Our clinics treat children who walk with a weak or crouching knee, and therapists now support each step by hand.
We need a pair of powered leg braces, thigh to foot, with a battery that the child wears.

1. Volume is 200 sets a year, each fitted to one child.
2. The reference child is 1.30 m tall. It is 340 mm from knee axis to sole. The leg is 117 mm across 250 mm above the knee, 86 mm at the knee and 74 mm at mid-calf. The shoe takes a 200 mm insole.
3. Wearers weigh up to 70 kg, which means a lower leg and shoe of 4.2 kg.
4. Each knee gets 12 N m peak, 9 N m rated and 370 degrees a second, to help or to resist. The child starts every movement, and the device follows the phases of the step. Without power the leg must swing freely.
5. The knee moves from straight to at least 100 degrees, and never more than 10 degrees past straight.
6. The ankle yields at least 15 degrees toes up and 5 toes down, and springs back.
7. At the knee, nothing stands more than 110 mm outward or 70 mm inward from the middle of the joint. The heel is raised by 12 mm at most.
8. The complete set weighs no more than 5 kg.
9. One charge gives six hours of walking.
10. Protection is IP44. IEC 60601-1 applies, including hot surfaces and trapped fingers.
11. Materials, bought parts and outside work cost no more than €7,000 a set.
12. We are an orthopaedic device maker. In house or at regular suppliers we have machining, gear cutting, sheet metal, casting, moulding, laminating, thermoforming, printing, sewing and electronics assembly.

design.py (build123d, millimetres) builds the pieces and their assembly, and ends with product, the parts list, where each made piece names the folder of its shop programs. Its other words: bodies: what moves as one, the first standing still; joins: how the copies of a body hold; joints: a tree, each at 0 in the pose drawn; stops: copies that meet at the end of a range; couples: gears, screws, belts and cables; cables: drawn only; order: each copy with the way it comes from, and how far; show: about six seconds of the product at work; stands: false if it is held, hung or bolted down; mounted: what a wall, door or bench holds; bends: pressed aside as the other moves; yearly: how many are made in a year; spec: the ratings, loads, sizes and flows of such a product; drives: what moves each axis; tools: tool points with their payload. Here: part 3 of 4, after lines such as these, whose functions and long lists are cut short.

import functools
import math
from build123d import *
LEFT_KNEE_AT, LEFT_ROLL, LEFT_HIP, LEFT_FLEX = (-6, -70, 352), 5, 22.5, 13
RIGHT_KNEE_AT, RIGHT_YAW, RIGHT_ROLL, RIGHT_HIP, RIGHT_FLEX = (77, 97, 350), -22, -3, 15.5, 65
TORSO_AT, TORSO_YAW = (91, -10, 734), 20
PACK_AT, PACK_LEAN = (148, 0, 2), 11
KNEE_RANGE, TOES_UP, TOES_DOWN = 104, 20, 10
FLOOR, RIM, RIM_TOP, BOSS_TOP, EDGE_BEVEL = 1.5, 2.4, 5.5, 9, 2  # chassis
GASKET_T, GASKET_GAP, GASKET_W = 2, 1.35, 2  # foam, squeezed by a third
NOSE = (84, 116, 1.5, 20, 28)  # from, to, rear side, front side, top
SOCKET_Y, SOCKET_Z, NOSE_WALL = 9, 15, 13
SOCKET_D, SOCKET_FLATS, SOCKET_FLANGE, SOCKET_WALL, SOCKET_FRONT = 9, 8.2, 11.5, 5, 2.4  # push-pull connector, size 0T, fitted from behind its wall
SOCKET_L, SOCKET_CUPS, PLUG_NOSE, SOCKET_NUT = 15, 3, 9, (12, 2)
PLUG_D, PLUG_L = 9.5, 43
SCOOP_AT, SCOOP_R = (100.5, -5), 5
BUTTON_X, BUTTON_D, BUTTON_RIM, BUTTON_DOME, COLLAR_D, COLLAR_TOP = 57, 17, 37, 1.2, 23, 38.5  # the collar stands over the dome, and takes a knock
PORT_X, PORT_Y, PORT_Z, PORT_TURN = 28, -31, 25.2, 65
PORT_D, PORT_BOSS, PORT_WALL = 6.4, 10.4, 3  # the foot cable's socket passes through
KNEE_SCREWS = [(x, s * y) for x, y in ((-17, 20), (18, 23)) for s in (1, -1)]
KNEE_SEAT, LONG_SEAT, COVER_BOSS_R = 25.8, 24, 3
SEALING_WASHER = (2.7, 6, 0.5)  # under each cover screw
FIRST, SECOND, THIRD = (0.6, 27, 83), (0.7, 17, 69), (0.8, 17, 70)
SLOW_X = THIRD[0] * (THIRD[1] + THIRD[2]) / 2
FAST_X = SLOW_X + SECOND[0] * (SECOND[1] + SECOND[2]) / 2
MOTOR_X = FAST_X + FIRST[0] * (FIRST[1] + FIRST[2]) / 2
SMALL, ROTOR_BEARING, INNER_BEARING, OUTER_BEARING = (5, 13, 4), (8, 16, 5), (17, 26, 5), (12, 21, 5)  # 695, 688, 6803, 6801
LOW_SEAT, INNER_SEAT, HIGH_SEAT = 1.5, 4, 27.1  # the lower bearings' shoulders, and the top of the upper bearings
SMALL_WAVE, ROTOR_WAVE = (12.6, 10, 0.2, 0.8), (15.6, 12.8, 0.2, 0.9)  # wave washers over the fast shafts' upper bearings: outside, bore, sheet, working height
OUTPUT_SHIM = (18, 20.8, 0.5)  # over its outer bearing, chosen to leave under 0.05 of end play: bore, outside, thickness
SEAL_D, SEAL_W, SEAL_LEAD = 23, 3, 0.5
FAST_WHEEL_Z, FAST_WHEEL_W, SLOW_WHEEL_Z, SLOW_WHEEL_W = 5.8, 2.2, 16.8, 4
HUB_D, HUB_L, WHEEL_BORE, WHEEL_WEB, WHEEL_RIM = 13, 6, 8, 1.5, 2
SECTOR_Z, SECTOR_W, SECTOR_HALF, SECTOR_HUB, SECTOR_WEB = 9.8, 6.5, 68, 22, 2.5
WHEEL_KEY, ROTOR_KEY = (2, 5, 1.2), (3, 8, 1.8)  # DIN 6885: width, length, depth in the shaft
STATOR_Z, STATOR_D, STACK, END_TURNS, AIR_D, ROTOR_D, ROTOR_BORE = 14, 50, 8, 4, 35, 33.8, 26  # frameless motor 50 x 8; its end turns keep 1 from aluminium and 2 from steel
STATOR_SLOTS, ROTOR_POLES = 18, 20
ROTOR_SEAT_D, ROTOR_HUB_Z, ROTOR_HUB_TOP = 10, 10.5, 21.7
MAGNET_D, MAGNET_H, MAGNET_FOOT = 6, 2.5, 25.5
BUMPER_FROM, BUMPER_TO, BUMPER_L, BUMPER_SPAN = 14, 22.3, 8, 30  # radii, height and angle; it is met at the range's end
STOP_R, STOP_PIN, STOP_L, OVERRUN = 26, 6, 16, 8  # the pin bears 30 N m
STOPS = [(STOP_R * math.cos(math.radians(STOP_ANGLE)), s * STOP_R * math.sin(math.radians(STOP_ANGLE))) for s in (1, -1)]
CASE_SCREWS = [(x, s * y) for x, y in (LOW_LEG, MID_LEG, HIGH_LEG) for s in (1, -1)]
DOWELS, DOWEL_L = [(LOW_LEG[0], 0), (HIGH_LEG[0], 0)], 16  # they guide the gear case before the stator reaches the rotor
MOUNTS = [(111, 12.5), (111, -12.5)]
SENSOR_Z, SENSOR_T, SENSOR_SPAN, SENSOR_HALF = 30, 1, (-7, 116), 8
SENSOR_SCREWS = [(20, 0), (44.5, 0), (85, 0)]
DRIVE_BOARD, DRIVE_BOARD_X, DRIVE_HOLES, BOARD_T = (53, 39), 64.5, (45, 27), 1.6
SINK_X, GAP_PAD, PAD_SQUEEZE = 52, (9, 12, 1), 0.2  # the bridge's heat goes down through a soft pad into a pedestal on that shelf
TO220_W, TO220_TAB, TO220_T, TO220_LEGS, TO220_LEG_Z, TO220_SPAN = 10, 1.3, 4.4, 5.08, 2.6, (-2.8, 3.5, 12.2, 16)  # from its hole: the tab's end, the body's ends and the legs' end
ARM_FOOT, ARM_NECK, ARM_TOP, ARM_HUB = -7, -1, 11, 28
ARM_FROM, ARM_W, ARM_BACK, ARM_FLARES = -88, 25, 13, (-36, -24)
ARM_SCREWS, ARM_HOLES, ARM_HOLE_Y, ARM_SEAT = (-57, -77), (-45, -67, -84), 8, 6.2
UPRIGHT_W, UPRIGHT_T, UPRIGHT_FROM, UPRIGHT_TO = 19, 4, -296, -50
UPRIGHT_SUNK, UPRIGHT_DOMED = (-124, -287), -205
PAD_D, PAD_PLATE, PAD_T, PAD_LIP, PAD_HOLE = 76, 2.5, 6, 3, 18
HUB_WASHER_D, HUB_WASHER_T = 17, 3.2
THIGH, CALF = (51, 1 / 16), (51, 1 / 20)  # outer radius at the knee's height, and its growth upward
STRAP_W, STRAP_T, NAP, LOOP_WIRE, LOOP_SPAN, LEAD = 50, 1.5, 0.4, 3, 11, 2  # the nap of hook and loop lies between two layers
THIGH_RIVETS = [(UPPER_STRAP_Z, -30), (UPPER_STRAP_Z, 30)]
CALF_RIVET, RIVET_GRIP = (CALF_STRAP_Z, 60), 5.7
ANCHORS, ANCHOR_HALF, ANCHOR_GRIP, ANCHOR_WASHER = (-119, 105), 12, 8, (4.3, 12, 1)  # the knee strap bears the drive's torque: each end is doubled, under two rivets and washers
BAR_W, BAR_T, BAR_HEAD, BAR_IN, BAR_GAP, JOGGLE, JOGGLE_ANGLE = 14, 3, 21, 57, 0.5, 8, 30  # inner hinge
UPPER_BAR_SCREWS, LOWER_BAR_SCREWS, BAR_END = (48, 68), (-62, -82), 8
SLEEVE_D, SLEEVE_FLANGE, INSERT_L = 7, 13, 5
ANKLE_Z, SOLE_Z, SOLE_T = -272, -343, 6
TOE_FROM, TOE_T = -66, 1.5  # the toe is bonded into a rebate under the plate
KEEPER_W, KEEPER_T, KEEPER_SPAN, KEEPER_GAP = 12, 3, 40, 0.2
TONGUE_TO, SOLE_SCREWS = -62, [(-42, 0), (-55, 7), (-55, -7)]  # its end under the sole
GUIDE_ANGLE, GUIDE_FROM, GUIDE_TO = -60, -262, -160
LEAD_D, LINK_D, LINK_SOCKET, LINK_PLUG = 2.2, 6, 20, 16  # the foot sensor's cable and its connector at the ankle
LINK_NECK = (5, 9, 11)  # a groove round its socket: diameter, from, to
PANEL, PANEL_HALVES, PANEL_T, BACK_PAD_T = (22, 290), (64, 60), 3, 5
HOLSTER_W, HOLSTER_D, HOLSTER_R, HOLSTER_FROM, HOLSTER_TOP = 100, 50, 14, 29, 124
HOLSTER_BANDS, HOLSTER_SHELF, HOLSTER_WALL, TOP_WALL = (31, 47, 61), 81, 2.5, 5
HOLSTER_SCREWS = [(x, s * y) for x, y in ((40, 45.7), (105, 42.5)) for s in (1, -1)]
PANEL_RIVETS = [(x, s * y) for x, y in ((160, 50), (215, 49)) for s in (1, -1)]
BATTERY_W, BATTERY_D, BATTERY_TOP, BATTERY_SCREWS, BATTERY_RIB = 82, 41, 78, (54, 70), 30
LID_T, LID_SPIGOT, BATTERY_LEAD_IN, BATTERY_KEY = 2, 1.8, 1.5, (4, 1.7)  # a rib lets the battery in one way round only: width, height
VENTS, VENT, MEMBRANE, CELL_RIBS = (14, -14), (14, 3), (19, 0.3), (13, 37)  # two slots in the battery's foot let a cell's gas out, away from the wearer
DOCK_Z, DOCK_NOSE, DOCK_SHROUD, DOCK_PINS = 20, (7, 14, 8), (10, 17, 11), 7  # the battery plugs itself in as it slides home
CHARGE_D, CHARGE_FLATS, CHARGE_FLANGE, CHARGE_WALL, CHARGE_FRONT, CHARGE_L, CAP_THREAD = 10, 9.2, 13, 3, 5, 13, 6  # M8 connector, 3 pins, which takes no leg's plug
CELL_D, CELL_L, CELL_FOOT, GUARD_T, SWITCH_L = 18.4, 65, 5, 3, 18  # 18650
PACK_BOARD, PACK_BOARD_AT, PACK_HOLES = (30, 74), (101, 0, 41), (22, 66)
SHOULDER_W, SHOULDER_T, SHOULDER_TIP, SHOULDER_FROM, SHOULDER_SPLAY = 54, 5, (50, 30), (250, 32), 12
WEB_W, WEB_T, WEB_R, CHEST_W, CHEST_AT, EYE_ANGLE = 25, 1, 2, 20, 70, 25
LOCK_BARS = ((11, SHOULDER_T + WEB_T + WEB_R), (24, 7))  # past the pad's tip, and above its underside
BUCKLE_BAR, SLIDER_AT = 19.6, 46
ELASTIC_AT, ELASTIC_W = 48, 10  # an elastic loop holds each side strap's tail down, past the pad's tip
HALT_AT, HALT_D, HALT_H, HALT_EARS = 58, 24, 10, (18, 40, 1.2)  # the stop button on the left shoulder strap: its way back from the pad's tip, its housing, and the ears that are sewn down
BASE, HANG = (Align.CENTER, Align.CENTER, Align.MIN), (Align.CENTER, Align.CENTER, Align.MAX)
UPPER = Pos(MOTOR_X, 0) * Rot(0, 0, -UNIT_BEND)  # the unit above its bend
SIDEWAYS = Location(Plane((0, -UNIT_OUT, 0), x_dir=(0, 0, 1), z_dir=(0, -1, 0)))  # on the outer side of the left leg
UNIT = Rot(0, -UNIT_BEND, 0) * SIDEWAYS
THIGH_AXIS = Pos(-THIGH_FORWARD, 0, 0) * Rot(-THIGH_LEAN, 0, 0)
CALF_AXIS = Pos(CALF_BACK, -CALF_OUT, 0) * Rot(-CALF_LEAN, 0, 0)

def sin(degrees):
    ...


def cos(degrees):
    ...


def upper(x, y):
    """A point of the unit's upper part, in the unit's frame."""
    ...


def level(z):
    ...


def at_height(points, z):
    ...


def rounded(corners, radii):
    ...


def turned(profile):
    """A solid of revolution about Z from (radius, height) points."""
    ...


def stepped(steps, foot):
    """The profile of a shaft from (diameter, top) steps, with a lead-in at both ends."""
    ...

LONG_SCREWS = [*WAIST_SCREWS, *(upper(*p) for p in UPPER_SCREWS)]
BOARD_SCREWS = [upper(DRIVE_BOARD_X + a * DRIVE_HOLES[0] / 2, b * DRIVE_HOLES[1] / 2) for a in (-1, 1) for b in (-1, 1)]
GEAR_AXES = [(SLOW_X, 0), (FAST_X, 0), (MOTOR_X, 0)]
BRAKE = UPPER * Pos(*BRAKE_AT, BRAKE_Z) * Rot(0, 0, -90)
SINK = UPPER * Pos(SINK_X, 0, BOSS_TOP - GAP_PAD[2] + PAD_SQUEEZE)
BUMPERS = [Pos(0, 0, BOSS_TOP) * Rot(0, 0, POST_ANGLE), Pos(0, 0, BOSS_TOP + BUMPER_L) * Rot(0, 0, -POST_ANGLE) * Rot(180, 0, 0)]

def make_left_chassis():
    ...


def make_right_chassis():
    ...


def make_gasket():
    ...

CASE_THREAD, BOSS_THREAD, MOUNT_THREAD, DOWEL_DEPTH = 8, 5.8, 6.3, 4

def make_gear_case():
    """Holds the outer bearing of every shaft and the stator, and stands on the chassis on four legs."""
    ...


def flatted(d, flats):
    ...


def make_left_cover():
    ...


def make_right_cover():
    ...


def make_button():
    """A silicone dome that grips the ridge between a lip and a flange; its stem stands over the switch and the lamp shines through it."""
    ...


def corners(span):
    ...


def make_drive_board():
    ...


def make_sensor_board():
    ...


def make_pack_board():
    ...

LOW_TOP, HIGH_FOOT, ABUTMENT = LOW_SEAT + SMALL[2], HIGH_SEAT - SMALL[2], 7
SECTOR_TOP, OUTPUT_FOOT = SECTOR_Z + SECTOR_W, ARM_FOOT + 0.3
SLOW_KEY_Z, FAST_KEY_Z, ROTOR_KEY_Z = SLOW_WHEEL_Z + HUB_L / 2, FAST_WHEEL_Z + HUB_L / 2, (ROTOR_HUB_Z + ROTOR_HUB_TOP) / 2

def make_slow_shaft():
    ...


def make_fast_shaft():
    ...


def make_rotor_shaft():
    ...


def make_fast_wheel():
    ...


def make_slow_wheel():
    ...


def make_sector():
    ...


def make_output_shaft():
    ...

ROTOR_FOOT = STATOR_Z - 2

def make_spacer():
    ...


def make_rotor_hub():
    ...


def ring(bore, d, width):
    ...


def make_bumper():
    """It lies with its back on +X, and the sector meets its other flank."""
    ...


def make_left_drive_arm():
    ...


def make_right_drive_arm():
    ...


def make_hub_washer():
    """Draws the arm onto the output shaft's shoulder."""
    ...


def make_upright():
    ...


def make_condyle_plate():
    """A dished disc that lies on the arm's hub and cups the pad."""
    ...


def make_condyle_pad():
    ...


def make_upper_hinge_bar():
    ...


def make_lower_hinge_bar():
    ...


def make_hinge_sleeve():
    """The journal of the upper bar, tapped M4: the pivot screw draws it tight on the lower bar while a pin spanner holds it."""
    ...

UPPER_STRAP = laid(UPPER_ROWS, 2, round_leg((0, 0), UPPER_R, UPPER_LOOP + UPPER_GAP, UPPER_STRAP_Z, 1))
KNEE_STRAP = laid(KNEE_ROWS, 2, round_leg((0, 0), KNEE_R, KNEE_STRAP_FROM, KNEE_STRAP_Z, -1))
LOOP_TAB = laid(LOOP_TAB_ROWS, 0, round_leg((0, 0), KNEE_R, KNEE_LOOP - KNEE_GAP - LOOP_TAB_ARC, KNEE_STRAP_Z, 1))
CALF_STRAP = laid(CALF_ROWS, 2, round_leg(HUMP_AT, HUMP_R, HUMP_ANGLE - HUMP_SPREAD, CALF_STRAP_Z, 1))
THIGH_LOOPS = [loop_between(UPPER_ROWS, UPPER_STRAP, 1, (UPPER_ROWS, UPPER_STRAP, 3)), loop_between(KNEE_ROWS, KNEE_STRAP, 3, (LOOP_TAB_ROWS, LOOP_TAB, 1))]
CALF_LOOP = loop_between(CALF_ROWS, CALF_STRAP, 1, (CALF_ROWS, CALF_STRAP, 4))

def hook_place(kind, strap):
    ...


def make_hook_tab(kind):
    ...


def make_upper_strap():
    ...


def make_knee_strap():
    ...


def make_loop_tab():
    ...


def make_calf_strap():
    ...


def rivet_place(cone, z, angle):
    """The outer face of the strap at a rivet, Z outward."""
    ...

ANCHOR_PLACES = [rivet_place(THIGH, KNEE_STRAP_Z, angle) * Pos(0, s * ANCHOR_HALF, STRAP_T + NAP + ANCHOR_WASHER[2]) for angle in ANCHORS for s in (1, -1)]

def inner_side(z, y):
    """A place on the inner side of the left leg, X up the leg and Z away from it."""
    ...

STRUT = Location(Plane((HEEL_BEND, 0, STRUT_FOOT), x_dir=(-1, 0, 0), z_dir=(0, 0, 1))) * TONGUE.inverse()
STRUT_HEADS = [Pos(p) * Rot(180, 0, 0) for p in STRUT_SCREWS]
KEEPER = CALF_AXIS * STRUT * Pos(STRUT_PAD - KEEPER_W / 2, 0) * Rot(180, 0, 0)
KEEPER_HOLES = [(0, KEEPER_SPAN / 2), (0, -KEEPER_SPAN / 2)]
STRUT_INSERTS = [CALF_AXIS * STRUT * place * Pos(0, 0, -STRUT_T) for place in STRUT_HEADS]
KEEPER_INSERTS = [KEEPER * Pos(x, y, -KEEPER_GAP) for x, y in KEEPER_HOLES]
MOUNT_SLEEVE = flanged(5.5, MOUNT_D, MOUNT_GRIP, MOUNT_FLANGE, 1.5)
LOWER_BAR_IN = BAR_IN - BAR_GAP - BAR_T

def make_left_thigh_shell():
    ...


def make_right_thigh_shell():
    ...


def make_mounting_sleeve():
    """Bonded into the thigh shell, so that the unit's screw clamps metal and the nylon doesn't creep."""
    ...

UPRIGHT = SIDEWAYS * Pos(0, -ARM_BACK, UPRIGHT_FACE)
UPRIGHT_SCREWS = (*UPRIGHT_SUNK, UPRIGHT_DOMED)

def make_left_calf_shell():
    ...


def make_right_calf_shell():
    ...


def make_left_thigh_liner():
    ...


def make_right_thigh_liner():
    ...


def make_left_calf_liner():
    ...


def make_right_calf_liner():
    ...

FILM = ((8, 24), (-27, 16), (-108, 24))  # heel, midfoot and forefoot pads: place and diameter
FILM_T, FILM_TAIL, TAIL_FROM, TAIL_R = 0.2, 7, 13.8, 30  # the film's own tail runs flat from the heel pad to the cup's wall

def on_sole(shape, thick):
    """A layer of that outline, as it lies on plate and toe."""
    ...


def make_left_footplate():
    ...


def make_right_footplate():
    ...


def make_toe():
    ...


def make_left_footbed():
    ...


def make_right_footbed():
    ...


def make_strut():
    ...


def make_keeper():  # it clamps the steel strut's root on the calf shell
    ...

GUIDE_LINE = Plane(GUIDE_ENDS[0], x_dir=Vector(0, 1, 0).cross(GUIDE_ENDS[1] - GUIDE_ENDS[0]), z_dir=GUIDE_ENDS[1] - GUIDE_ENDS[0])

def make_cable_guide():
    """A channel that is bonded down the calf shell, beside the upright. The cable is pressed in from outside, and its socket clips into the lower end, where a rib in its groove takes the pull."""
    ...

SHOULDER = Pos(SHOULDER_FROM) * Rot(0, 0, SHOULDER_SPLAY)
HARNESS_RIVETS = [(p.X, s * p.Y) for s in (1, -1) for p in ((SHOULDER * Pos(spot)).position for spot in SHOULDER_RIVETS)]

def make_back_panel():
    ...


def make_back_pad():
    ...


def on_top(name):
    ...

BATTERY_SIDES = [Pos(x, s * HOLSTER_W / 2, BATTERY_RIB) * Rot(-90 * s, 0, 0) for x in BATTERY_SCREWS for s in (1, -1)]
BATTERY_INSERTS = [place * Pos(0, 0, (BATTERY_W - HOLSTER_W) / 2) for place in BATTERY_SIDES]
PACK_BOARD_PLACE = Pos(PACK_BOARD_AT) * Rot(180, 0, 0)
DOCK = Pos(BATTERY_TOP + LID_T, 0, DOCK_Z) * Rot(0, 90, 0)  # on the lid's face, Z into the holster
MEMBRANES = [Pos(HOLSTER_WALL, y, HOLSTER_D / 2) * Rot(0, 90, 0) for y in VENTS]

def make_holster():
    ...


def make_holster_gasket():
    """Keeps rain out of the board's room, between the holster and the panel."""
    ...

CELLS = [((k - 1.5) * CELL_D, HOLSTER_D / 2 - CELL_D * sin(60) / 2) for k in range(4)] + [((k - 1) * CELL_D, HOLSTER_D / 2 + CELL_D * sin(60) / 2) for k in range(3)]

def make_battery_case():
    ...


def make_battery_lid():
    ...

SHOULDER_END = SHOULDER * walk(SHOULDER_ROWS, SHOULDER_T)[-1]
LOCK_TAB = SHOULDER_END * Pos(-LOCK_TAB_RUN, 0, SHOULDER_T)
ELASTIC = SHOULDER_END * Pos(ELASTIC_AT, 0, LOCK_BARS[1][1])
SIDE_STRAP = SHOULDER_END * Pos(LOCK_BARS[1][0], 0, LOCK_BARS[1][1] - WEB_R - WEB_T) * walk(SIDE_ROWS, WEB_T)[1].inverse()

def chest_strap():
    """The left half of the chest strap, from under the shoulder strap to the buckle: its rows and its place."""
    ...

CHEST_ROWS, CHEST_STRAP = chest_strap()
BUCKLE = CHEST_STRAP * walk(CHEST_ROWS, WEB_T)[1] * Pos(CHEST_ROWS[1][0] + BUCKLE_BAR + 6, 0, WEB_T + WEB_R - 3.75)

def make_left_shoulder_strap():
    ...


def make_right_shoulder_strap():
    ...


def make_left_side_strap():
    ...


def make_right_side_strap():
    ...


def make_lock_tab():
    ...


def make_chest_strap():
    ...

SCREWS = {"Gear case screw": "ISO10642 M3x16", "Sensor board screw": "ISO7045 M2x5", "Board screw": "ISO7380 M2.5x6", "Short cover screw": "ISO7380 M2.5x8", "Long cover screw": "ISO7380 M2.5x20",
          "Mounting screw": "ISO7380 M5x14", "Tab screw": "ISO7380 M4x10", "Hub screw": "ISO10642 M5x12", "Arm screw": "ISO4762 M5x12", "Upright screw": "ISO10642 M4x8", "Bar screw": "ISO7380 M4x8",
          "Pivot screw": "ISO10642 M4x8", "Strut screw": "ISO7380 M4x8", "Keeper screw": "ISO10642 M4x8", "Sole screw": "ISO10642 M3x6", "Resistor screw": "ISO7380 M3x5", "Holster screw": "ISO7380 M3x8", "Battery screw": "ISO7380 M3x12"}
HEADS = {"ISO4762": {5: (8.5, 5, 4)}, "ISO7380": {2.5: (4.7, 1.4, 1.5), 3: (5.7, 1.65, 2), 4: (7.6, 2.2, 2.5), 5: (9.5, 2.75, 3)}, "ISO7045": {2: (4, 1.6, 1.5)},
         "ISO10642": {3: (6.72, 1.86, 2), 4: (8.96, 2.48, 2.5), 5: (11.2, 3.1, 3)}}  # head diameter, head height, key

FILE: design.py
def make_screw(name):
    standard, size = name.split(" M")
    d, length = (float(v) for v in size.split("x"))
    head, high, key = HEADS[standard][d]
    top = 0 if standard == "ISO10642" else high
    with BuildPart() as screw:
        with BuildSketch(Plane.XZ):
            with BuildLine():
                Polyline((0, top), (0, -length), (0.38 * d, -length), (d / 2, 0.12 * d - length), (d / 2, top - high))
                if standard == "ISO10642":
                    Polyline((d / 2, -high), (head / 2, 0), (0, 0))
                elif standard == "ISO4762":
                    Polyline((d / 2, 0), (head / 2, 0), (head / 2, 0.9 * high), (0.45 * head, high), (0, high))
                else:
                    Polyline((d / 2, 0), (head / 2, 0), (head / 2, 0.15 * high))
                    RadiusArc((head / 2, 0.15 * high), (0.62 * key, high), -0.6 * head)
                    Line((0.62 * key, high), (0, high))
            make_face()
        revolve(axis=Axis.Z)
        with BuildSketch(level(top)):
            RegularPolygon(key / 2, 6, major_radius=False)
        extrude(amount=-0.6 * high, mode=Mode.SUBTRACT)
    return screw.part


def make_insert(d):
    return turned([(d / 2, 0), (d / 2 + 0.5, 0), (d / 2 + 0.5, -INSERT_L), (d / 2, -INSERT_L)])


def make_rivet(grip):
    with BuildPart() as rivet:
        with BuildSketch(Plane.XZ):
            with BuildLine():
                Polyline((3.5, 0), (2, 0), (2, -grip), (3.5, -grip))
                TangentArc((0, -grip - 2.4), (3.5, -grip), tangent=(1, 0))
                Line((0, -grip - 2.4), (0, 2.4))
                TangentArc((0, 2.4), (3.5, 0), tangent=(1, 0))
            make_face()
        revolve(axis=Axis.Z)
    return rivet.part


def make_pin(d, length):
    return turned(stepped([(d, length)], 0))


def make_magnet():
    r = MAGNET_D / 2
    return turned([(0, 0), (r - 0.15, 0), (r, 0.2), (r, MAGNET_H - 0.2), (r - 0.15, MAGNET_H), (0, MAGNET_H)])


def balls(bore, d, width, share, play=0):
    """The balls, drawn as one band on the outer ring that runs in the inner ring's race, simplified; share places a ring's face between bore and outside."""
    face, race = (bore + share * (d - bore)) / 2, (bore + 0.22 * (d - bore)) / 2 - play
    return [(face, 0), (face, 0.4 * width - play), (race, 0.4 * width - play), (race, 0.6 * width + play), (face, 0.6 * width + play), (face, width)]


def make_inner_ring(bore, d, width):
    return turned([(bore / 2, width), (bore / 2, 0), *balls(bore, d, width, 0.32, 0.1)])


def make_outer_ring(bore, d, width):
    return turned([(d / 2 - 0.3, 0), (d / 2, 0.3), (d / 2, width - 0.3), (d / 2 - 0.3, width), *balls(bore, d, width, 0.38)[::-1]])


def make_wave_washer(outside, bore, sheet, height):
    """Three waves, as it is squeezed in its seat."""
    rise = (height - sheet) / 2
    rims = [Edge.make_spline([(d / 2 * cos(a), d / 2 * sin(a), rise + rise * cos(3 * a)) for a in range(0, 360, 10)], periodic=True) for d in (bore, outside)]
    with BuildPart() as washer:
        extrude(Face.make_surface_from_curves(*rims), sheet, dir=(0, 0, 1))
    return washer.part


def make_brake_resistor():
    """TO-220, with its hole at the origin."""
    tab, start, end, tips = TO220_SPAN
    with BuildPart() as resistor:
        for low, high, thick in ((tab, start, TO220_TAB), (start, end, TO220_T)):
            with Locations(((low + high) / 2, 0)):
                Box(high - low, TO220_W, thick, align=BASE)
        with Locations(*[((end + tips) / 2, s * TO220_LEGS / 2, TO220_LEG_Z) for s in (1, -1)]):
            Box(tips - end, 0.8, 0.5)
        Hole(1.8)
    return resistor.part


def make_lip_seal():
    lip, rim = INNER_BEARING[0] / 2, SEAL_D / 2
    return turned([(lip + 0.6, 0), (rim, 0), (rim, SEAL_W), (rim - 0.9, SEAL_W), (rim - 0.9, 0.9), (lip + 1.2, 0.9), (lip + 0.7, SEAL_W - 0.4), (lip, SEAL_W - 0.4), (lip, SEAL_W - 1.2)])


def make_key(key):
    with BuildPart() as piece:
        with BuildSketch():
            SlotOverall(key[1], key[0])
        extrude(amount=key[0])
    return piece.part


def make_stator_stack():
    with BuildPart() as stack:
        add(ring(AIR_D, STATOR_D, STACK))
        with PolarLocations(AIR_D / 2, STATOR_SLOTS):
            Box(2.4, 1.2, STACK, align=BASE, mode=Mode.SUBTRACT)
    return stack.part


def make_stator_windings():
    outer, inner, bevel = STATOR_D / 2 - 1.6, AIR_D / 2 + 1.3, 1.2
    with BuildPart() as windings:
        for foot, way in ((0, -1), (STACK, 1)):
            tip = foot + way * END_TURNS
            add(turned([(inner, foot), (outer, foot), (outer, tip - way * bevel), (outer - bevel, tip), (inner + bevel, tip), (inner, tip - way * bevel)]))
            with Locations((0, 0, tip)):
                with PolarLocations((outer + inner) / 2, STATOR_SLOTS):
                    Box(outer - inner + 2, 0.8, 1.5 * END_TURNS, mode=Mode.SUBTRACT)
    return windings.part


ROTOR_L = STACK + 4

def make_rotor():
    with BuildPart() as rotor:
        add(ring(ROTOR_BORE, ROTOR_D, ROTOR_L))
        with PolarLocations(ROTOR_D / 2, ROTOR_POLES):
            Box(4.2, 0.5, ROTOR_L, align=BASE, mode=Mode.SUBTRACT)
    return rotor.part


def make_socket():
    """Push-pull, size 0T: an M9 x 0.6 barrel with flats, a flange behind the wall, a groove for the plug's latches and four solder cups."""
    with BuildPart() as socket:
        extrude(Pos(0, 0, SOCKET_FRONT) * flatted(SOCKET_D, SOCKET_FLATS), -SOCKET_FRONT - SOCKET_WALL)
        with Locations((0, 0, -SOCKET_WALL)):
            Cylinder(SOCKET_FLANGE / 2, 2, align=HANG)
            Cylinder(4, SOCKET_L - SOCKET_WALL, align=HANG)
        add(turned([(0, SOCKET_FRONT), (3.55, SOCKET_FRONT), (3.55, -5.5), (3.95, -5.5), (3.95, -7.5), (3.55, -7.5), (3.55, -PLUG_NOSE), (0, -PLUG_NOSE)]), mode=Mode.SUBTRACT)
        with Locations((0, 0, -SOCKET_L)):
            with PolarLocations(1.8, 4, 45):
                Cylinder(0.5, SOCKET_CUPS, align=HANG)
    return socket.part


def make_socket_nut():
    """A round nut that a slotted key turns from outside."""
    d, high = SOCKET_NUT
    with BuildPart() as nut:
        add(turned([(SOCKET_D / 2, 0), (d / 2, 0), (d / 2, high - 0.5), (d / 2 - 0.5, high), (SOCKET_D / 2, high)]))
        with Locations((0, 0, high)):
            Box(d + 1, 1.2, 0.8, align=HANG, mode=Mode.SUBTRACT)
    return nut.part


def make_charge_socket():
    """M8, coding A: an M10 x 0.75 barrel with flats, a flange behind the wall and three solder cups."""
    with BuildPart() as socket:
        extrude(Pos(0, 0, CHARGE_FRONT) * flatted(CHARGE_D, CHARGE_FLATS), -CHARGE_FRONT - CHARGE_WALL)
        with Locations((0, 0, -CHARGE_WALL)):
            Cylinder(CHARGE_FLANGE / 2, 2, align=HANG)
            Cylinder(4.5, CHARGE_L - SOCKET_CUPS - CHARGE_WALL, align=HANG)
        with Locations((0, 0, CHARGE_FRONT)):
            Cylinder(4, CAP_THREAD + 1, align=HANG, mode=Mode.SUBTRACT)
        with Locations((0, 0, -CHARGE_L)):
            with PolarLocations(1.7, 3):
                Cylinder(0.5, SOCKET_CUPS, align=BASE)
    return socket.part


def make_charge_cap():
    with BuildPart() as cap:
        add(turned([(0, -CAP_THREAD), (3.5, -CAP_THREAD), (4, 0.5 - CAP_THREAD), (4, 0), (5.5, 0), (5.5, 4), (4.7, 4.8), (0, 4.8)]))
        with PolarLocations(5.9, 12):
            Cylinder(0.8, 5, align=BASE, mode=Mode.SUBTRACT)
    return cap.part


def make_battery_socket():
    """Its flange lies behind the lid, and its live contacts deep in the nose."""
    (thick, wide, nose), back = DOCK_NOSE, -LID_T
    with BuildPart() as socket:
        with Locations((0, 0, back)):
            Box(thick, wide, nose - back, align=BASE)
            Box(thick + 4, wide + 4, 1, align=HANG)
        chamfer(socket.faces().sort_by(Axis.Z)[-1].edges(), 0.8)
        with Locations((0, DOCK_PINS / 2), (0, -DOCK_PINS / 2)):
            Cylinder(1.3, nose, align=BASE, mode=Mode.SUBTRACT)
        with Locations(*[(0, s * DOCK_PINS / 2, back - 1) for s in (1, -1)]):
            Cylinder(1.2, 1.6, align=HANG)
    return socket.part


def make_holster_plug():
    """Its flange lies on the shelf, toward the battery."""
    thick, wide, back = DOCK_SHROUD
    shelf = HOLSTER_SHELF - BATTERY_TOP - LID_T
    with BuildPart() as plug:
        with Locations((0, 0, shelf)):
            Box(thick, wide, back - shelf, align=BASE)
            Box(thick + 4, wide + 4, 0.8, align=HANG)
        Box(DOCK_NOSE[0] + 0.3, DOCK_NOSE[1] + 0.3, DOCK_NOSE[2] + 0.5, align=BASE, mode=Mode.SUBTRACT)
        with Locations(*[(0, s * DOCK_PINS / 2, back + SOCKET_CUPS) for s in (1, -1)]):
            Cylinder(1.25, back + SOCKET_CUPS - 2, align=HANG)
    return plug.part


def make_membrane():
    return turned([(0, 0), (MEMBRANE[0] / 2, 0), (MEMBRANE[0] / 2, MEMBRANE[1]), (0, MEMBRANE[1])])


def make_panel_nut(d, flats):
    with BuildPart() as nut:
        with BuildSketch():
            RegularPolygon(flats / 2, 6, major_radius=False, rotation=30)
            Circle(d / 2, mode=Mode.SUBTRACT)
        extrude(amount=-2)
    return nut.part


def make_plug():
    """Push-pull, size 0T: four sprung latches, a sleeve that frees them, and a ribbed bend relief."""
    foot, r = SOCKET_FRONT, PLUG_D / 2
    relief = [(r - 0.6 - 0.2 * k - groove, foot + 22 + 3 * k + z) for k in range(6) for groove, z in ((0, 0), (0, 2), (0.5, 2), (0.5, 3))]
    with BuildPart() as plug:
        add(turned([(2.9, 0.3 - PLUG_NOSE), (3.5, 0.3 - PLUG_NOSE), (3.5, -7.4), (3.9, -6.2), (3.9, -5.55), (3.5, -5.55), (3.5, foot), (r - 0.5, foot), (r, foot + 0.5), (r, foot + 16), (r - 0.9, foot + 17), (r - 0.9, foot + 22),
                    *relief, (2.7, PLUG_L), (0, PLUG_L), (0, foot), (2.9, foot)]))
        for angle in (0, 90):
            Box(10, 0.8, PLUG_NOSE, rotation=(0, 0, angle), align=HANG, mode=Mode.SUBTRACT)
    return plug.part


ELBOW_R, ELBOW_TAIL = 3 * LEAD_D, 5


def make_cable_bush():
    """Split, and closed round the foot sensor's cable once its socket has passed the hole: it snaps into the cover, seals there, and turns the cable in behind the knee."""
    r = PORT_D / 2
    with BuildPart() as bush:
        with BuildLine(Plane.XZ) as path:
            bend = JernArc((0, 0), (0, 1), ELBOW_R, 90)
            Line(bend @ 1, bend @ 1 + Vector(-ELBOW_TAIL, 0))
        with BuildSketch():
            Circle(2)
            Circle(LEAD_D / 2, mode=Mode.SUBTRACT)
        sweep(path=path.wire())
        add(turned([(LEAD_D / 2, -5.5), (r - 0.3, -5.5), (r + 0.5, -PORT_WALL - 0.5), (r + 0.5, -PORT_WALL), (r + 0.2, -PORT_WALL), (r + 0.2, 0), (LEAD_D / 2, 0)]))
        add(ring(3.2, PORT_D + 1.8, 1.2))
    return bush.part


def make_sensor_socket():
    r, (neck, low, high) = LINK_D / 2, LINK_NECK
    return turned([(2, 0), (r, 0), (r, low), (neck / 2, low), (neck / 2, high), (r, high), (r, LINK_SOCKET - 4), (1.7, LINK_SOCKET), (0, LINK_SOCKET), (0, 6), (2, 6)])


def make_sensor_plug():
    r = LINK_D / 2
    return turned([(0, -LINK_PLUG), (1.7, -LINK_PLUG), (r, 6 - LINK_PLUG), (r, 0), (2, 0), (2, 5.5), (0, 5.5)])


def make_strap_loop():
    with BuildPart() as loop:
        with BuildLine() as path:
            FilletPolyline(*[corners((LOOP_SPAN, STRAP_W + 7))[k] for k in (0, 1, 3, 2)], radius=3, close=True)
        with BuildSketch(Plane.XZ):
            with Locations((LOOP_SPAN / 2, 0)):
                Circle(LOOP_WIRE / 2)
        sweep(path=path.wire())
    return loop.part


def make_foot_sensor():
    with BuildSketch() as film:
        with Locations(((FILM[0][0] + FILM[-1][0]) / 2, 0)):
            Rectangle(FILM[0][0] - FILM[-1][0], FILM_TAIL)
        for x, d in FILM:
            with Locations((x, 0)):
                Circle(d / 2)
    return on_sole(film.sketch, FILM_T)


def make_gap_pad():
    with BuildPart() as pad:
        Box(*GAP_PAD, align=BASE)
    return pad.part


def make_cell_pack():
    with BuildPart() as pack:
        with BuildSketch(Plane.YZ.offset(CELL_FOOT)):
            with Locations(*CELLS):
                Circle(CELL_D / 2 + 0.1)
        extrude(amount=CELL_L)
        with Locations((CELL_FOOT + CELL_L, 0, HOLSTER_D / 2)):  # its protection board
            Box(GUARD_T, 60, 22, align=(Align.MIN, Align.CENTER, Align.CENTER))
    return pack.part


def make_power_switch():
    with BuildPart() as switch:
        add(turned([(0, -2.6), (4.6, -2.6), (4.6, 1.5), (6.2, 1.5), (7, 0.7), (7, 0), (6, 0), (6, -12), (5, -12), (5, -SWITCH_L), (0, -SWITCH_L)]))
        with Locations(*at_height(corners((5, 4)), -SWITCH_L)):
            Box(0.5, 2.2, 5, align=HANG)
    return switch.part


def make_power_button():
    return turned([(0, -1), (4.5, -1), (4.5, 1.55), (4.25, 1.8), (0, 1.8)])


BUCKLE_W, BUCKLE_H, BUCKLE_SOCKET, BUCKLE_PLUG, BUCKLE_WALL = 26, 7.5, 27, 15, 1.3


def make_buckle_socket():
    with BuildPart() as socket:
        with BuildSketch():
            with Locations((-BUCKLE_SOCKET / 2, 0)):
                RectangleRounded(BUCKLE_SOCKET, BUCKLE_W, 2.6)
            with Locations((-11.4, 16), (-11.4, -16)):  # bays where fingers reach the prongs
                Ellipse(6, 7, mode=Mode.SUBTRACT)
        extrude(amount=BUCKLE_H)
        with BuildSketch(Plane.XZ):
            Polygon((0, 0), (0, BUCKLE_H), (-13.5, BUCKLE_H), (-BUCKLE_SOCKET, 5.2), (-BUCKLE_SOCKET, 2.3), (-13.5, 0), align=None)
        extrude(amount=BUCKLE_W, both=True, mode=Mode.INTERSECT)
        for x, length, width in ((-9.6, 19.2, 21.8), (-11.1, 12.2, BUCKLE_W + 1)):
            with Locations((x, 0, BUCKLE_H / 2)):
                Box(length, width, BUCKLE_H - 2 * BUCKLE_WALL, mode=Mode.SUBTRACT)
        with Locations((4.4 - BUCKLE_SOCKET, 0)):
            Box(3.2, CHEST_W + 1, 3 * BUCKLE_H, mode=Mode.SUBTRACT)
    return socket.part


def make_buckle_plug():
    with BuildPart() as plug:
        with BuildSketch(level(BUCKLE_WALL + 0.2)):
            Polygon((1, 8.4), (1, 10.7), (-5.2, 10.7), (-5.2, 13), (-11.7, 12.2), (-18.3, 6.2), (-18.3, 4.4), (-11.7, 8.4), align=None)
            mirror(about=Plane.XZ)
            with Locations((-6.7, 0)):
                Rectangle(15.4, 3.1)
        extrude(amount=BUCKLE_H - 2 * BUCKLE_WALL - 0.4)
        with BuildSketch(Plane.XZ):
            Polygon((0.1, 0), (3, 0), (BUCKLE_PLUG, 2.3), (BUCKLE_PLUG, 5.2), (3, BUCKLE_H), (0.1, BUCKLE_H), align=None)
        extrude(amount=BUCKLE_W / 2, both=True)
        fillet(plug.edges().group_by(Axis.X)[-1].filter_by(Axis.Z), 2.6)
        with Locations((BUCKLE_PLUG - 4.4, 0), (BUCKLE_PLUG - 10.4, 0)):
            Box(3.2, CHEST_W + 1, 3 * BUCKLE_H, mode=Mode.SUBTRACT)
    return plug.part


def make_chest_slider():
    with BuildPart() as slider:
        with BuildSketch(Plane.YZ):
            with Locations((0, WEB_T / 2)):
                RectangleRounded(CHEST_W + 6, WEB_T + 4, 2)
                Rectangle(CHEST_W + 0.6, WEB_T, mode=Mode.SUBTRACT)
        extrude(amount=2, both=True)
    return slider.part


def make_elastic_loop():
    plies = 2 * (WEB_R + WEB_T)
    with BuildPart() as loop:
        with BuildSketch(Plane.YZ):
            RectangleRounded(WEB_W + 2 + 2 * WEB_T, plies + 2 * WEB_T, 2 * WEB_T)
            RectangleRounded(WEB_W + 2, plies, WEB_T, mode=Mode.SUBTRACT)
        extrude(amount=ELASTIC_W / 2, both=True)
    return loop.part


def make_stop_button():
    """A flat housing whose collar stands over its cap, with an ear on either side."""
    r = HALT_D / 2
    with BuildPart() as button:
        add(turned([(0, 0), (r, 0), (r, HALT_H - 1), (r - 1, HALT_H), (r - 3, HALT_H), (r - 3, HALT_H - 3), (r - 3.5, HALT_H - 3), (r - 3.5, HALT_H - 1), (0, HALT_H - 1)]))
        with BuildSketch():
            RectangleRounded(*HALT_EARS[:2], 3)
        extrude(amount=HALT_EARS[2])
    return button.part


def make_ladder_lock():
    inside, tail = WEB_W + 1, LOCK_BARS[1][1] + WEB_R + WEB_T
    with BuildPart() as lock:
        with BuildSketch(Plane.XZ.offset(inside / 2), Plane.XZ.offset(-inside / 2 - 3)):
            add(rounded([(5, SHOULDER_T), (28, 3), (38, tail), (38, tail + 3), (22, tail + 1.5), (5, tail + 1)], (2, 4, 1, 1, 10, 2)))
        extrude(amount=3)
        with BuildSketch(Plane.XZ):
            with Locations(*LOCK_BARS):
                Circle(WEB_R)
            Polygon((31, tail), (37, tail), (37, tail + 2.6), (31, tail + 2), align=None)  # the thumb tab bears on the tail
        extrude(amount=inside / 2, both=True)
    return lock.part


# ================================================================ where each piece sits
def across(place):
    """The same place on the wearer's other side."""
    plane, flip = Plane(place), lambda v: (v.X, -v.Y, v.Z)
    return Location(Plane(flip(plane.origin), x_dir=flip(plane.x_dir), z_dir=flip(plane.z_dir)))


HERE, DOWN = Location(), Rot(180, 0, 0)
THIGHS = {"Left": Pos(LEFT_KNEE_AT) * Rot(LEFT_ROLL, 0, 0) * Rot(0, LEFT_HIP, 0), "Right": Pos(RIGHT_KNEE_AT) * Rot(0, 0, RIGHT_YAW) * Rot(RIGHT_ROLL, 0, 0) * Rot(0, RIGHT_HIP, 0)}
FLEX = {"Left": LEFT_FLEX, "Right": RIGHT_FLEX}
PACK = Pos(TORSO_AT) * Rot(0, 0, TORSO_YAW) * Pos(PACK_AT) * Rot(0, -PACK_LEAN, 0) * Location(Plane((0, 0, 0), x_dir=(0, 0, 1), z_dir=(1, 0, 0)))
DRIVE_BOARD_PLACE = UPPER * Pos(DRIVE_BOARD_X, 0, BOSS_TOP)
SOCKET = UPPER * Pos(NOSE[1], SOCKET_Y, SOCKET_Z) * Rot(0, 90, 0)
PORT = Pos(PORT_X, PORT_Y, PORT_Z) * Rot(90, 0, 0) * Rot(0, 0, PORT_TURN)
FOOTPLATE, GUIDE = CALF_AXIS * Pos(0, 0, SOLE_Z), CALF_AXIS * Rot(0, 0, GUIDE_ANGLE)
HANDED = ("Chassis", "Cover", "Drive arm", "Thigh shell", "Calf shell", "Thigh liner", "Calf liner", "Footplate", "Footbed")
TURNED_OVER = {"Gasket": GASKET_T, "Toe": TOE_T, "Bumper": BUMPER_L}  # flat pieces that serve both legs


def on_leg(side, place):
    """A place that is drawn for the left leg, on either leg."""
    return THIGHS[side] * (place if side == "Left" else across(place))


def within(frame, parts):
    return {name: [frame * place for place in places] for name, places in parts.items()}


def spots(points, z, turn=HERE):
    return [Pos(x, y, z) * turn for x, y in points]


def in_keyway(key, shaft_d, z):
    return Pos(shaft_d / 2 - key[2], 0, z) * Rot(0, 90, 0)


def leg(flex):
    """The bodies of one leg, each with its pieces and their places, with the knee bent by flex."""
    angles = [flex - KNEE_RANGE / 2]
    for _, pinion, wheel_teeth in (THIRD, SECOND, FIRST):  # a gap of each pinion faces a tooth of its wheel
        angles.append(180 + (180 - angles[-1] * wheel_teeth) / pinion)
    output, slow, fast, rotor = [UNIT * Pos(x, 0) * Rot(0, 0, angle) for x, angle in zip((0, SLOW_X, FAST_X, MOTOR_X), angles)]
    shank, low, high, magnet = Rot(0, -flex, 0), Pos(0, 0, LOW_SEAT), Pos(0, 0, HIGH_FOOT), Pos(0, 0, MAGNET_FOOT)
    inner, outer, top = Pos(0, 0, INNER_SEAT), Pos(0, 0, HIGH_SEAT - OUTER_BEARING[2]), Pos(0, 0, HIGH_SEAT - ROTOR_BEARING[2])
    upper_bar, lower_bar = [inner_side(z, BAR_IN) for z in UPPER_BAR_SCREWS], [inner_side(z, LOWER_BAR_IN - JOGGLE) for z in LOWER_BAR_SCREWS]
    tab = UNIT * Pos(upper(*SCOOP_AT))
    unit = within(UNIT, {
        "Chassis": [HERE], "Gear case": [HERE], "Cover": [HERE], "Gasket": [Pos(0, 0, RIM_TOP)], "Button": [Pos(BUTTON_X, 0)],
        "Lip seal": [Pos(0, 0, 0.5)], "Inner output bearing outer ring": [inner], "Outer output bearing outer ring": [outer], "Rotor bearing outer ring": [Pos(MOTOR_X, 0) * top],
        "Shaft bearing outer ring": [*spots(GEAR_AXES, LOW_SEAT), *spots(GEAR_AXES[:2], HIGH_FOOT)],
        "Motor stator": [Pos(MOTOR_X, 0, STATOR_Z)], "Motor windings": [Pos(MOTOR_X, 0, STATOR_Z)],
        "Stop pin": spots(STOPS, SECTOR_TOP - STOP_L), "Bumper": BUMPERS, "Brake resistor": [BRAKE], "Resistor screw": [BRAKE * Pos(0, 0, TO220_TAB)],
        "Gap pad": [SINK], "Output shim": [Pos(0, 0, HIGH_SEAT)], "Shaft wave washer": spots(GEAR_AXES[:2], HIGH_SEAT), "Rotor wave washer": [Pos(MOTOR_X, 0, HIGH_SEAT)],
        "Dowel": spots(DOWELS, BOSS_TOP - DOWEL_DEPTH), "Gear case screw": spots(CASE_SCREWS, 0, DOWN),
        "Sensor board": [Pos(0, 0, SENSOR_Z)], "Sensor board screw": spots(SENSOR_SCREWS, SENSOR_Z + SENSOR_T), "Drive board": [DRIVE_BOARD_PLACE], "Board screw": spots(BOARD_SCREWS, BOSS_TOP + BOARD_T),
        "Sealing washer": [*spots(KNEE_SCREWS, KNEE_SEAT), *spots(LONG_SCREWS, LONG_SEAT)], "Short cover screw": spots(KNEE_SCREWS, KNEE_SEAT + SEALING_WASHER[2]), "Long cover screw": spots(LONG_SCREWS, LONG_SEAT + SEALING_WASHER[2]),
        "Mounting sleeve": spots(MOUNTS, 0, DOWN), "Mounting screw": spots(MOUNTS, -MOUNT_SLEEVE[-1][1], DOWN),
        "Socket": [SOCKET], "Socket nut": [SOCKET], "Plug": [SOCKET], "Cable bush": [PORT]})
    thigh = {"Thigh shell": [HERE], "Thigh liner": [THIGH_AXIS], "Insert M4": [tab, *upper_bar], "Tab screw": [tab * Pos(0, 0, RIM_TOP)],
             "Upper hinge bar": [inner_side(0, BAR_IN)], "Bar screw": [place * Pos(0, 0, BAR_T) for place in upper_bar],
             **within(THIGH_AXIS, {"Upper strap": [UPPER_STRAP], "Knee strap": [KNEE_STRAP], "Loop tab": [LOOP_TAB], "Strap loop": THIGH_LOOPS, "Rivet": [rivet_place(THIGH, *spot) for spot in THIGH_RIVETS],
                                   "Anchor rivet": ANCHOR_PLACES, "Anchor washer": [place * Pos(0, 0, -ANCHOR_WASHER[2]) for place in ANCHOR_PLACES],
                                   "Upper hook tab": [hook_place("upper", UPPER_STRAP)], "Knee hook tab": [hook_place("knee", KNEE_STRAP)]})}
    calf = {"Calf shell": [HERE], "Calf liner": [CALF_AXIS], "Drive arm": [SIDEWAYS], "Upright": [UPRIGHT], "Cable guide": [GUIDE], "Sensor socket": [GUIDE * Location(GUIDE_LINE)], "Sensor plug": [GUIDE * Location(GUIDE_LINE)],
            **within(SIDEWAYS, {"Condyle plate": [Pos(0, 0, ARM_FOOT)], "Condyle pad": [Pos(0, 0, ARM_FOOT - PAD_PLATE - PAD_T)], "Hub washer": [Pos(0, 0, ARM_FOOT) * DOWN], "Hub screw": [Pos(0, 0, ARM_FOOT - HUB_WASHER_T) * DOWN],
                                "Arm screw": [Pos(x, -ARM_BACK, ARM_SEAT) for x in ARM_SCREWS]}),
            **within(UPRIGHT, {"Upright screw": [Pos(x, 0, UPRIGHT_T) for x in UPRIGHT_SUNK]}),
            "Insert M4": [*(UPRIGHT * Pos(x, 0) for x in UPRIGHT_SCREWS), *lower_bar, *STRUT_INSERTS, *KEEPER_INSERTS], "Bar screw": [UPRIGHT * Pos(UPRIGHT_DOMED, 0, UPRIGHT_T), *(place * Pos(0, 0, BAR_T) for place in lower_bar)],
            "Lower hinge bar": [inner_side(0, LOWER_BAR_IN) * Rot(0, 0, 180)], "Hinge washer": [inner_side(0, BAR_IN - BAR_GAP)], "Hinge sleeve": [inner_side(0, BAR_IN - BAR_GAP)],
            "Pivot screw": [inner_side(0, LOWER_BAR_IN) * DOWN], "Strut screw": [CALF_AXIS * STRUT * place for place in STRUT_HEADS],
            **within(KEEPER, {"Keeper": [HERE], "Keeper screw": spots(KEEPER_HOLES, KEEPER_T)}),
            **within(CALF_AXIS, {"Calf strap": [CALF_STRAP], "Calf hook tab": [hook_place("calf", CALF_STRAP)], "Strap loop": [CALF_LOOP], "Rivet": [rivet_place(CALF, *CALF_RIVET)]})}
    foot = {"Strut": [CALF_AXIS * STRUT], **within(FOOTPLATE, {"Footplate": [HERE], "Toe": [Pos(0, 0, -SOLE_T)], "Foot sensor": [HERE], "Footbed": [HERE], "Sole screw": spots(SOLE_SCREWS, 0)})}
    return {"thigh": {**unit, **thigh},
            "shank": {**within(shank, calf), **within(output, {"Output shaft": [HERE], "Sector": [Pos(0, 0, SECTOR_Z)], "Spacer": [Pos(0, 0, SECTOR_TOP)], "Magnet": [magnet],
                                                               "Inner output bearing inner ring": [inner], "Outer output bearing inner ring": [outer]})},
            "foot": within(shank, foot),
            "slow shaft": within(slow, {"Slow shaft": [HERE], "Slow wheel": [Pos(0, 0, SLOW_WHEEL_Z)], "Wheel key": [in_keyway(WHEEL_KEY, WHEEL_BORE, SLOW_KEY_Z)], "Shaft bearing inner ring": [low, high]}),
            "fast shaft": within(fast, {"Fast shaft": [HERE], "Fast wheel": [Pos(0, 0, FAST_WHEEL_Z)], "Wheel key": [in_keyway(WHEEL_KEY, WHEEL_BORE, FAST_KEY_Z)], "Shaft bearing inner ring": [low, high]}),
            "rotor": within(rotor, {"Rotor shaft": [HERE], "Rotor hub": [Pos(0, 0, ROTOR_HUB_Z)], "Rotor key": [in_keyway(ROTOR_KEY, ROTOR_SEAT_D, ROTOR_KEY_Z)], "Motor rotor": [Pos(0, 0, ROTOR_FOOT)],
                                    "Magnet": [magnet], "Shaft bearing inner ring": [low], "Rotor bearing inner ring": [top]})}


PORTS = [on_top(name) for name in ("left", "right")]
PACK_PARTS = {
    "Back panel": [Pos(0, 0, -PANEL_T)], "Back pad": [Pos(0, 0, -PANEL_T - BACK_PAD_T)], "Holster": [HERE], "Holster gasket": [HERE], "Battery case": [HERE], "Battery lid": [HERE], "Cell pack": [HERE],
    "Insert M3": [*spots(HOLSTER_SCREWS, 0, DOWN), *BATTERY_INSERTS], "Holster screw": spots(HOLSTER_SCREWS, -PANEL_T, DOWN), "Battery screw": [place * Pos(0, 0, -1.8) for place in BATTERY_SIDES],
    **within(PACK_BOARD_PLACE, {"Pack board": [HERE], "Insert M2.5": spots(corners(PACK_HOLES), 0), "Board screw": spots(corners(PACK_HOLES), BOARD_T)}),
    "Battery socket": [DOCK], "Holster plug": [DOCK], "Vent membrane": MEMBRANES, "Panel rivet": spots(PANEL_RIVETS, 0),
    "Socket": PORTS, "Socket nut": PORTS, "Plug": PORTS, **within(on_top("charge"), {"Charge socket": [HERE], "Charge socket nut": [DOWN], "Charge cap": [Pos(0, 0, CHARGE_FRONT)]}),
    "Power switch": [on_top("button")], "Power button": [on_top("button")], "Power switch nut": [on_top("button") * Pos(0, 0, -TOP_WALL)],
    "Left shoulder strap": [SHOULDER], "Right shoulder strap": [across(SHOULDER)], "Left side strap": [SIDE_STRAP], "Right side strap": [across(SIDE_STRAP)],
    "Harness rivet": spots(HARNESS_RIVETS, SHOULDER_T), "Lock tab": [LOCK_TAB, across(LOCK_TAB)], "Ladder lock": [SHOULDER_END, across(SHOULDER_END)], "Chest strap": [CHEST_STRAP, across(CHEST_STRAP)], "Buckle socket": [BUCKLE], "Buckle plug": [BUCKLE],
    "Chest slider": [CHEST_STRAP * Pos(SLIDER_AT, 0), across(CHEST_STRAP * Pos(SLIDER_AT, 0))], "Elastic loop": [ELASTIC, across(ELASTIC)],
    "Stop button": [SHOULDER_END * Pos(-HALT_AT, 0, SHOULDER_T)]}

PLACES, PLACE_OF, BODIES, COPIES = {}, {}, {"frame": []}, {}


def fit(side, body, name, place):
    """Gives a piece one more copy, and notes its place and the body that carries it."""
    piece = f"{side} {name.lower()}" if name in HANDED else name
    PLACES.setdefault(piece, []).append(place)
    copy = f"{piece}-{len(PLACES[piece])}"
    PLACE_OF[copy] = place
    BODIES.setdefault(body, []).append(copy)
    COPIES.setdefault((side, name), []).append(copy)


def body_of(side, body):
    return "frame" if body == "thigh" else f"{side.lower()} {body}"


for side in THIGHS:
    for body, parts in leg(FLEX[side]).items():
        for name, places in parts.items():
            for place in places:
                over = Pos(0, 0, TURNED_OVER[name]) * DOWN if side == "Right" and name in TURNED_OVER else HERE
                fit(side, body_of(side, body), name, on_leg(side, place) * over)
for name, places in PACK_PARTS.items():
    for place in places:
        fit("Pack", "power button" if name == "Power button" else "frame", name, PACK * place)


if __name__ == "__main__":
    left_chassis = make_left_chassis()
    right_chassis = make_right_chassis()
    gear_case = make_gear_case()
    left_cover = make_left_cover()
    right_cover = make_right_cover()
    gasket = make_gasket()
    button = make_button()
    drive_board = make_drive_board()
    sensor_board = make_sensor_board()
    output_shaft = make_output_shaft()
    sector = make_sector()
    spacer = make_spacer()
    slow_shaft = make_slow_shaft()
    slow_wheel = make_slow_wheel()
    fast_shaft = make_fast_shaft()
    fast_wheel = make_fast_wheel()
    rotor_shaft = make_rotor_shaft()
    rotor_hub = make_rotor_hub()
    bumper = make_bumper()
    left_drive_arm = make_left_drive_arm()
    right_drive_arm = make_right_drive_arm()
    upright = make_upright()
    condyle_plate = make_condyle_plate()
    condyle_pad = make_condyle_pad()
    upper_hinge_bar = make_upper_hinge_bar()
    lower_hinge_bar = make_lower_hinge_bar()
    hinge_sleeve = make_hinge_sleeve()
    left_thigh_shell = make_left_thigh_shell()
    right_thigh_shell = make_right_thigh_shell()
    left_calf_shell = make_left_calf_shell()
    right_calf_shell = make_right_calf_shell()
    left_thigh_liner = make_left_thigh_liner()
    right_thigh_liner = make_right_thigh_liner()

    left_calf_liner = make_left_calf_liner()
    right_calf_liner = make_right_calf_liner()
    upper_strap = make_upper_strap()
    knee_strap = make_knee_strap()
    loop_tab = make_loop_tab()
    calf_strap = make_calf_strap()
    upper_hook_tab = make_hook_tab("upper")
    knee_hook_tab = make_hook_tab("knee")
    calf_hook_tab = make_hook_tab("calf")
    strut = make_strut()
    keeper = make_keeper()
    left_footplate = make_left_footplate()
    right_footplate = make_right_footplate()
    toe = make_toe()
    left_footbed = make_left_footbed()
    right_footbed = make_right_footbed()
    cable_guide = make_cable_guide()
    back_panel = make_back_panel()
    back_pad = make_back_pad()
    holster = make_holster()
    holster_gasket = make_holster_gasket()
    battery_case = make_battery_case()
    battery_lid = make_battery_lid()
    pack_board = make_pack_board()
    left_shoulder_strap = make_left_shoulder_strap()
    right_shoulder_strap = make_right_shoulder_strap()
    left_side_strap = make_left_side_strap()
    right_side_strap = make_right_side_strap()
    lock_tab = make_lock_tab()
    chest_strap = make_chest_strap()
    motor_stator = make_stator_stack()
    motor_windings = make_stator_windings()
    motor_rotor = make_rotor()
    inner_output_bearing_inner_ring = make_inner_ring(*INNER_BEARING)
    inner_output_bearing_outer_ring = make_outer_ring(*INNER_BEARING)
    outer_output_bearing_inner_ring = make_inner_ring(*OUTER_BEARING)
    outer_output_bearing_outer_ring = make_outer_ring(*OUTER_BEARING)
    rotor_bearing_inner_ring = make_inner_ring(*ROTOR_BEARING)
    rotor_bearing_outer_ring = make_outer_ring(*ROTOR_BEARING)
    shaft_bearing_inner_ring = make_inner_ring(*SMALL)
    shaft_bearing_outer_ring = make_outer_ring(*SMALL)
    lip_seal = make_lip_seal()
    wheel_key = make_key(WHEEL_KEY)
    rotor_key = make_key(ROTOR_KEY)
    magnet = make_magnet()
    stop_pin = make_pin(STOP_PIN, STOP_L)
    output_shim = ring(*OUTPUT_SHIM)
    shaft_wave_washer = make_wave_washer(*SMALL_WAVE)
    rotor_wave_washer = make_wave_washer(*ROTOR_WAVE)
    brake_resistor = make_brake_resistor()
    gap_pad = make_gap_pad()
    sealing_washer = ring(*SEALING_WASHER)
    dowel = make_pin(3, DOWEL_L)
    socket = make_socket()
    socket_nut = make_socket_nut()
    plug = make_plug()
    cable_bush = make_cable_bush()
    foot_sensor = make_foot_sensor()
    sensor_socket = make_sensor_socket()
    sensor_plug = make_sensor_plug()
    hub_washer = make_hub_washer()
    mounting_sleeve = make_mounting_sleeve()
    hinge_washer = ring(SLEEVE_D + 0.1, SLEEVE_FLANGE, BAR_GAP)
    rivet = make_rivet(RIVET_GRIP)
    harness_rivet = make_rivet(SHOULDER_T + PANEL_T)
    anchor_rivet = make_rivet(ANCHOR_GRIP)
    anchor_washer = ring(*ANCHOR_WASHER)
    panel_rivet = make_rivet(PANEL_T + BACK_PAD_T)
    charge_socket = make_charge_socket()
    charge_socket_nut = make_panel_nut(CHARGE_D, 12)
    charge_cap = make_charge_cap()
    battery_socket = make_battery_socket()
    holster_plug = make_holster_plug()
    vent_membrane = make_membrane()
    chest_slider = make_chest_slider()
    strap_loop = make_strap_loop()
    insert_m2_5 = make_insert(2.5)
    insert_m3 = make_insert(3)
    insert_m4 = make_insert(4)
    cell_pack = make_cell_pack()
    power_switch = make_power_switch()
    power_button = make_power_button()
    power_switch_nut = make_panel_nut(12, 14)
    ladder_lock = make_ladder_lock()
    elastic_loop = make_elastic_loop()
    stop_button = make_stop_button()
    buckle_socket = make_buckle_socket()
    buckle_plug = make_buckle_plug()
    gear_case_screw = make_screw(SCREWS["Gear case screw"])
    sensor_board_screw = make_screw(SCREWS["Sensor board screw"])
    board_screw = make_screw(SCREWS["Board screw"])
    short_cover_screw = make_screw(SCREWS["Short cover screw"])
    long_cover_screw = make_screw(SCREWS["Long cover screw"])
    mounting_screw = make_screw(SCREWS["Mounting screw"])
    tab_screw = make_screw(SCREWS["Tab screw"])
    hub_screw = make_screw(SCREWS["Hub screw"])
    arm_screw = make_screw(SCREWS["Arm screw"])
    upright_screw = make_screw(SCREWS["Upright screw"])
    bar_screw = make_screw(SCREWS["Bar screw"])
    pivot_screw = make_screw(SCREWS["Pivot screw"])
    strut_screw = make_screw(SCREWS["Strut screw"])
    keeper_screw = make_screw(SCREWS["Keeper screw"])
    sole_screw = make_screw(SCREWS["Sole screw"])
    resistor_screw = make_screw(SCREWS["Resistor screw"])
    holster_screw = make_screw(SCREWS["Holster screw"])
    battery_screw = make_screw(SCREWS["Battery screw"])
    assembly = Compound(children=[
        *[place * left_chassis for place in PLACES["Left chassis"]],  # Left chassis
        *[place * right_chassis for place in PLACES["Right chassis"]],  # Right chassis
        *[place * gear_case for place in PLACES["Gear case"]],  # Gear case
        *[place * left_cover for place in PLACES["Left cover"]],  # Left cover
        *[place * right_cover for place in PLACES["Right cover"]],  # Right cover
        *[place * gasket for place in PLACES["Gasket"]],  # Gasket
        *[place * button for place in PLACES["Button"]],  # Button
        *[place * drive_board for place in PLACES["Drive board"]],  # Drive board
        *[place * sensor_board for place in PLACES["Sensor board"]],  # Sensor board
        *[place * output_shaft for place in PLACES["Output shaft"]],  # Output shaft
        *[place * sector for place in PLACES["Sector"]],  # Sector
        *[place * spacer for place in PLACES["Spacer"]],  # Spacer
        *[place * slow_shaft for place in PLACES["Slow shaft"]],  # Slow shaft
        *[place * slow_wheel for place in PLACES["Slow wheel"]],  # Slow wheel
        *[place * fast_shaft for place in PLACES["Fast shaft"]],  # Fast shaft
        *[place * fast_wheel for place in PLACES["Fast wheel"]],  # Fast wheel
        *[place * rotor_shaft for place in PLACES["Rotor shaft"]],  # Rotor shaft
        *[place * rotor_hub for place in PLACES["Rotor hub"]],  # Rotor hub
        *[place * bumper for place in PLACES["Bumper"]],  # Bumper
        *[place * left_drive_arm for place in PLACES["Left drive arm"]],  # Left drive arm
        *[place * right_drive_arm for place in PLACES["Right drive arm"]],  # Right drive arm
        *[place * upright for place in PLACES["Upright"]],  # Upright
        *[place * condyle_plate for place in PLACES["Condyle plate"]],  # Condyle plate
        *[place * condyle_pad for place in PLACES["Condyle pad"]],  # Condyle pad
        *[place * upper_hinge_bar for place in PLACES["Upper hinge bar"]],  # Upper hinge bar
        *[place * lower_hinge_bar for place in PLACES["Lower hinge bar"]],  # Lower hinge bar
        *[place * hinge_sleeve for place in PLACES["Hinge sleeve"]],  # Hinge sleeve
        *[place * left_thigh_shell for place in PLACES["Left thigh shell"]],  # Left thigh shell
        *[place * right_thigh_shell for place in PLACES["Right thigh shell"]],  # Right thigh shell
        *[place * left_calf_shell for place in PLACES["Left calf shell"]],  # Left calf shell
        *[place * right_calf_shell for place in PLACES["Right calf shell"]],  # Right calf shell
        *[place * left_thigh_liner for place in PLACES["Left thigh liner"]],  # Left thigh liner
        *[place * right_thigh_liner for place in PLACES["Right thigh liner"]],  # Right thigh liner
        *[place * left_calf_liner for place in PLACES["Left calf liner"]],  # Left calf liner
        *[place * right_calf_liner for place in PLACES["Right calf liner"]],  # Right calf liner
        *[place * upper_strap for place in PLACES["Upper strap"]],  # Upper strap
        *[place * knee_strap for place in PLACES["Knee strap"]],  # Knee strap
        *[place * loop_tab for place in PLACES["Loop tab"]],  # Loop tab
        *[place * calf_strap for place in PLACES["Calf strap"]],  # Calf strap
        *[place * upper_hook_tab for place in PLACES["Upper hook tab"]],  # Upper hook tab
        *[place * knee_hook_tab for place in PLACES["Knee hook tab"]],  # Knee hook tab
        *[place * calf_hook_tab for place in PLACES["Calf hook tab"]],  # Calf hook tab
        *[place * strut for place in PLACES["Strut"]],  # Strut
        *[place * keeper for place in PLACES["Keeper"]],  # Keeper
        *[place * left_footplate for place in PLACES["Left footplate"]],  # Left footplate
        *[place * right_footplate for place in PLACES["Right footplate"]],  # Right footplate
        *[place * toe for place in PLACES["Toe"]],  # Toe
        *[place * left_footbed for place in PLACES["Left footbed"]],  # Left footbed
        *[place * right_footbed for place in PLACES["Right footbed"]],  # Right footbed
        *[place * cable_guide for place in PLACES["Cable guide"]],  # Cable guide
        *[place * back_panel for place in PLACES["Back panel"]],  # Back panel
        *[place * back_pad for place in PLACES["Back pad"]],  # Back pad
        *[place * holster for place in PLACES["Holster"]],  # Holster
        *[place * holster_gasket for place in PLACES["Holster gasket"]],  # Holster gasket
        *[place * battery_case for place in PLACES["Battery case"]],  # Battery case
        *[place * battery_lid for place in PLACES["Battery lid"]],  # Battery lid
        *[place * pack_board for place in PLACES["Pack board"]],  # Pack board
        *[place * left_shoulder_strap for place in PLACES["Left shoulder strap"]],  # Left shoulder strap
        *[place * right_shoulder_strap for place in PLACES["Right shoulder strap"]],  # Right shoulder strap
        *[place * left_side_strap for place in PLACES["Left side strap"]],  # Left side strap
        *[place * right_side_strap for place in PLACES["Right side strap"]],  # Right side strap
        *[place * lock_tab for place in PLACES["Lock tab"]],  # Lock tab
        *[place * chest_strap for place in PLACES["Chest strap"]],  # Chest strap
        *[place * motor_stator for place in PLACES["Motor stator"]],  # Motor stator
        *[place * motor_windings for place in PLACES["Motor windings"]],  # Motor windings
        *[place * motor_rotor for place in PLACES["Motor rotor"]],  # Motor rotor
        *[place * inner_output_bearing_inner_ring for place in PLACES["Inner output bearing inner ring"]],  # Inner output bearing inner ring
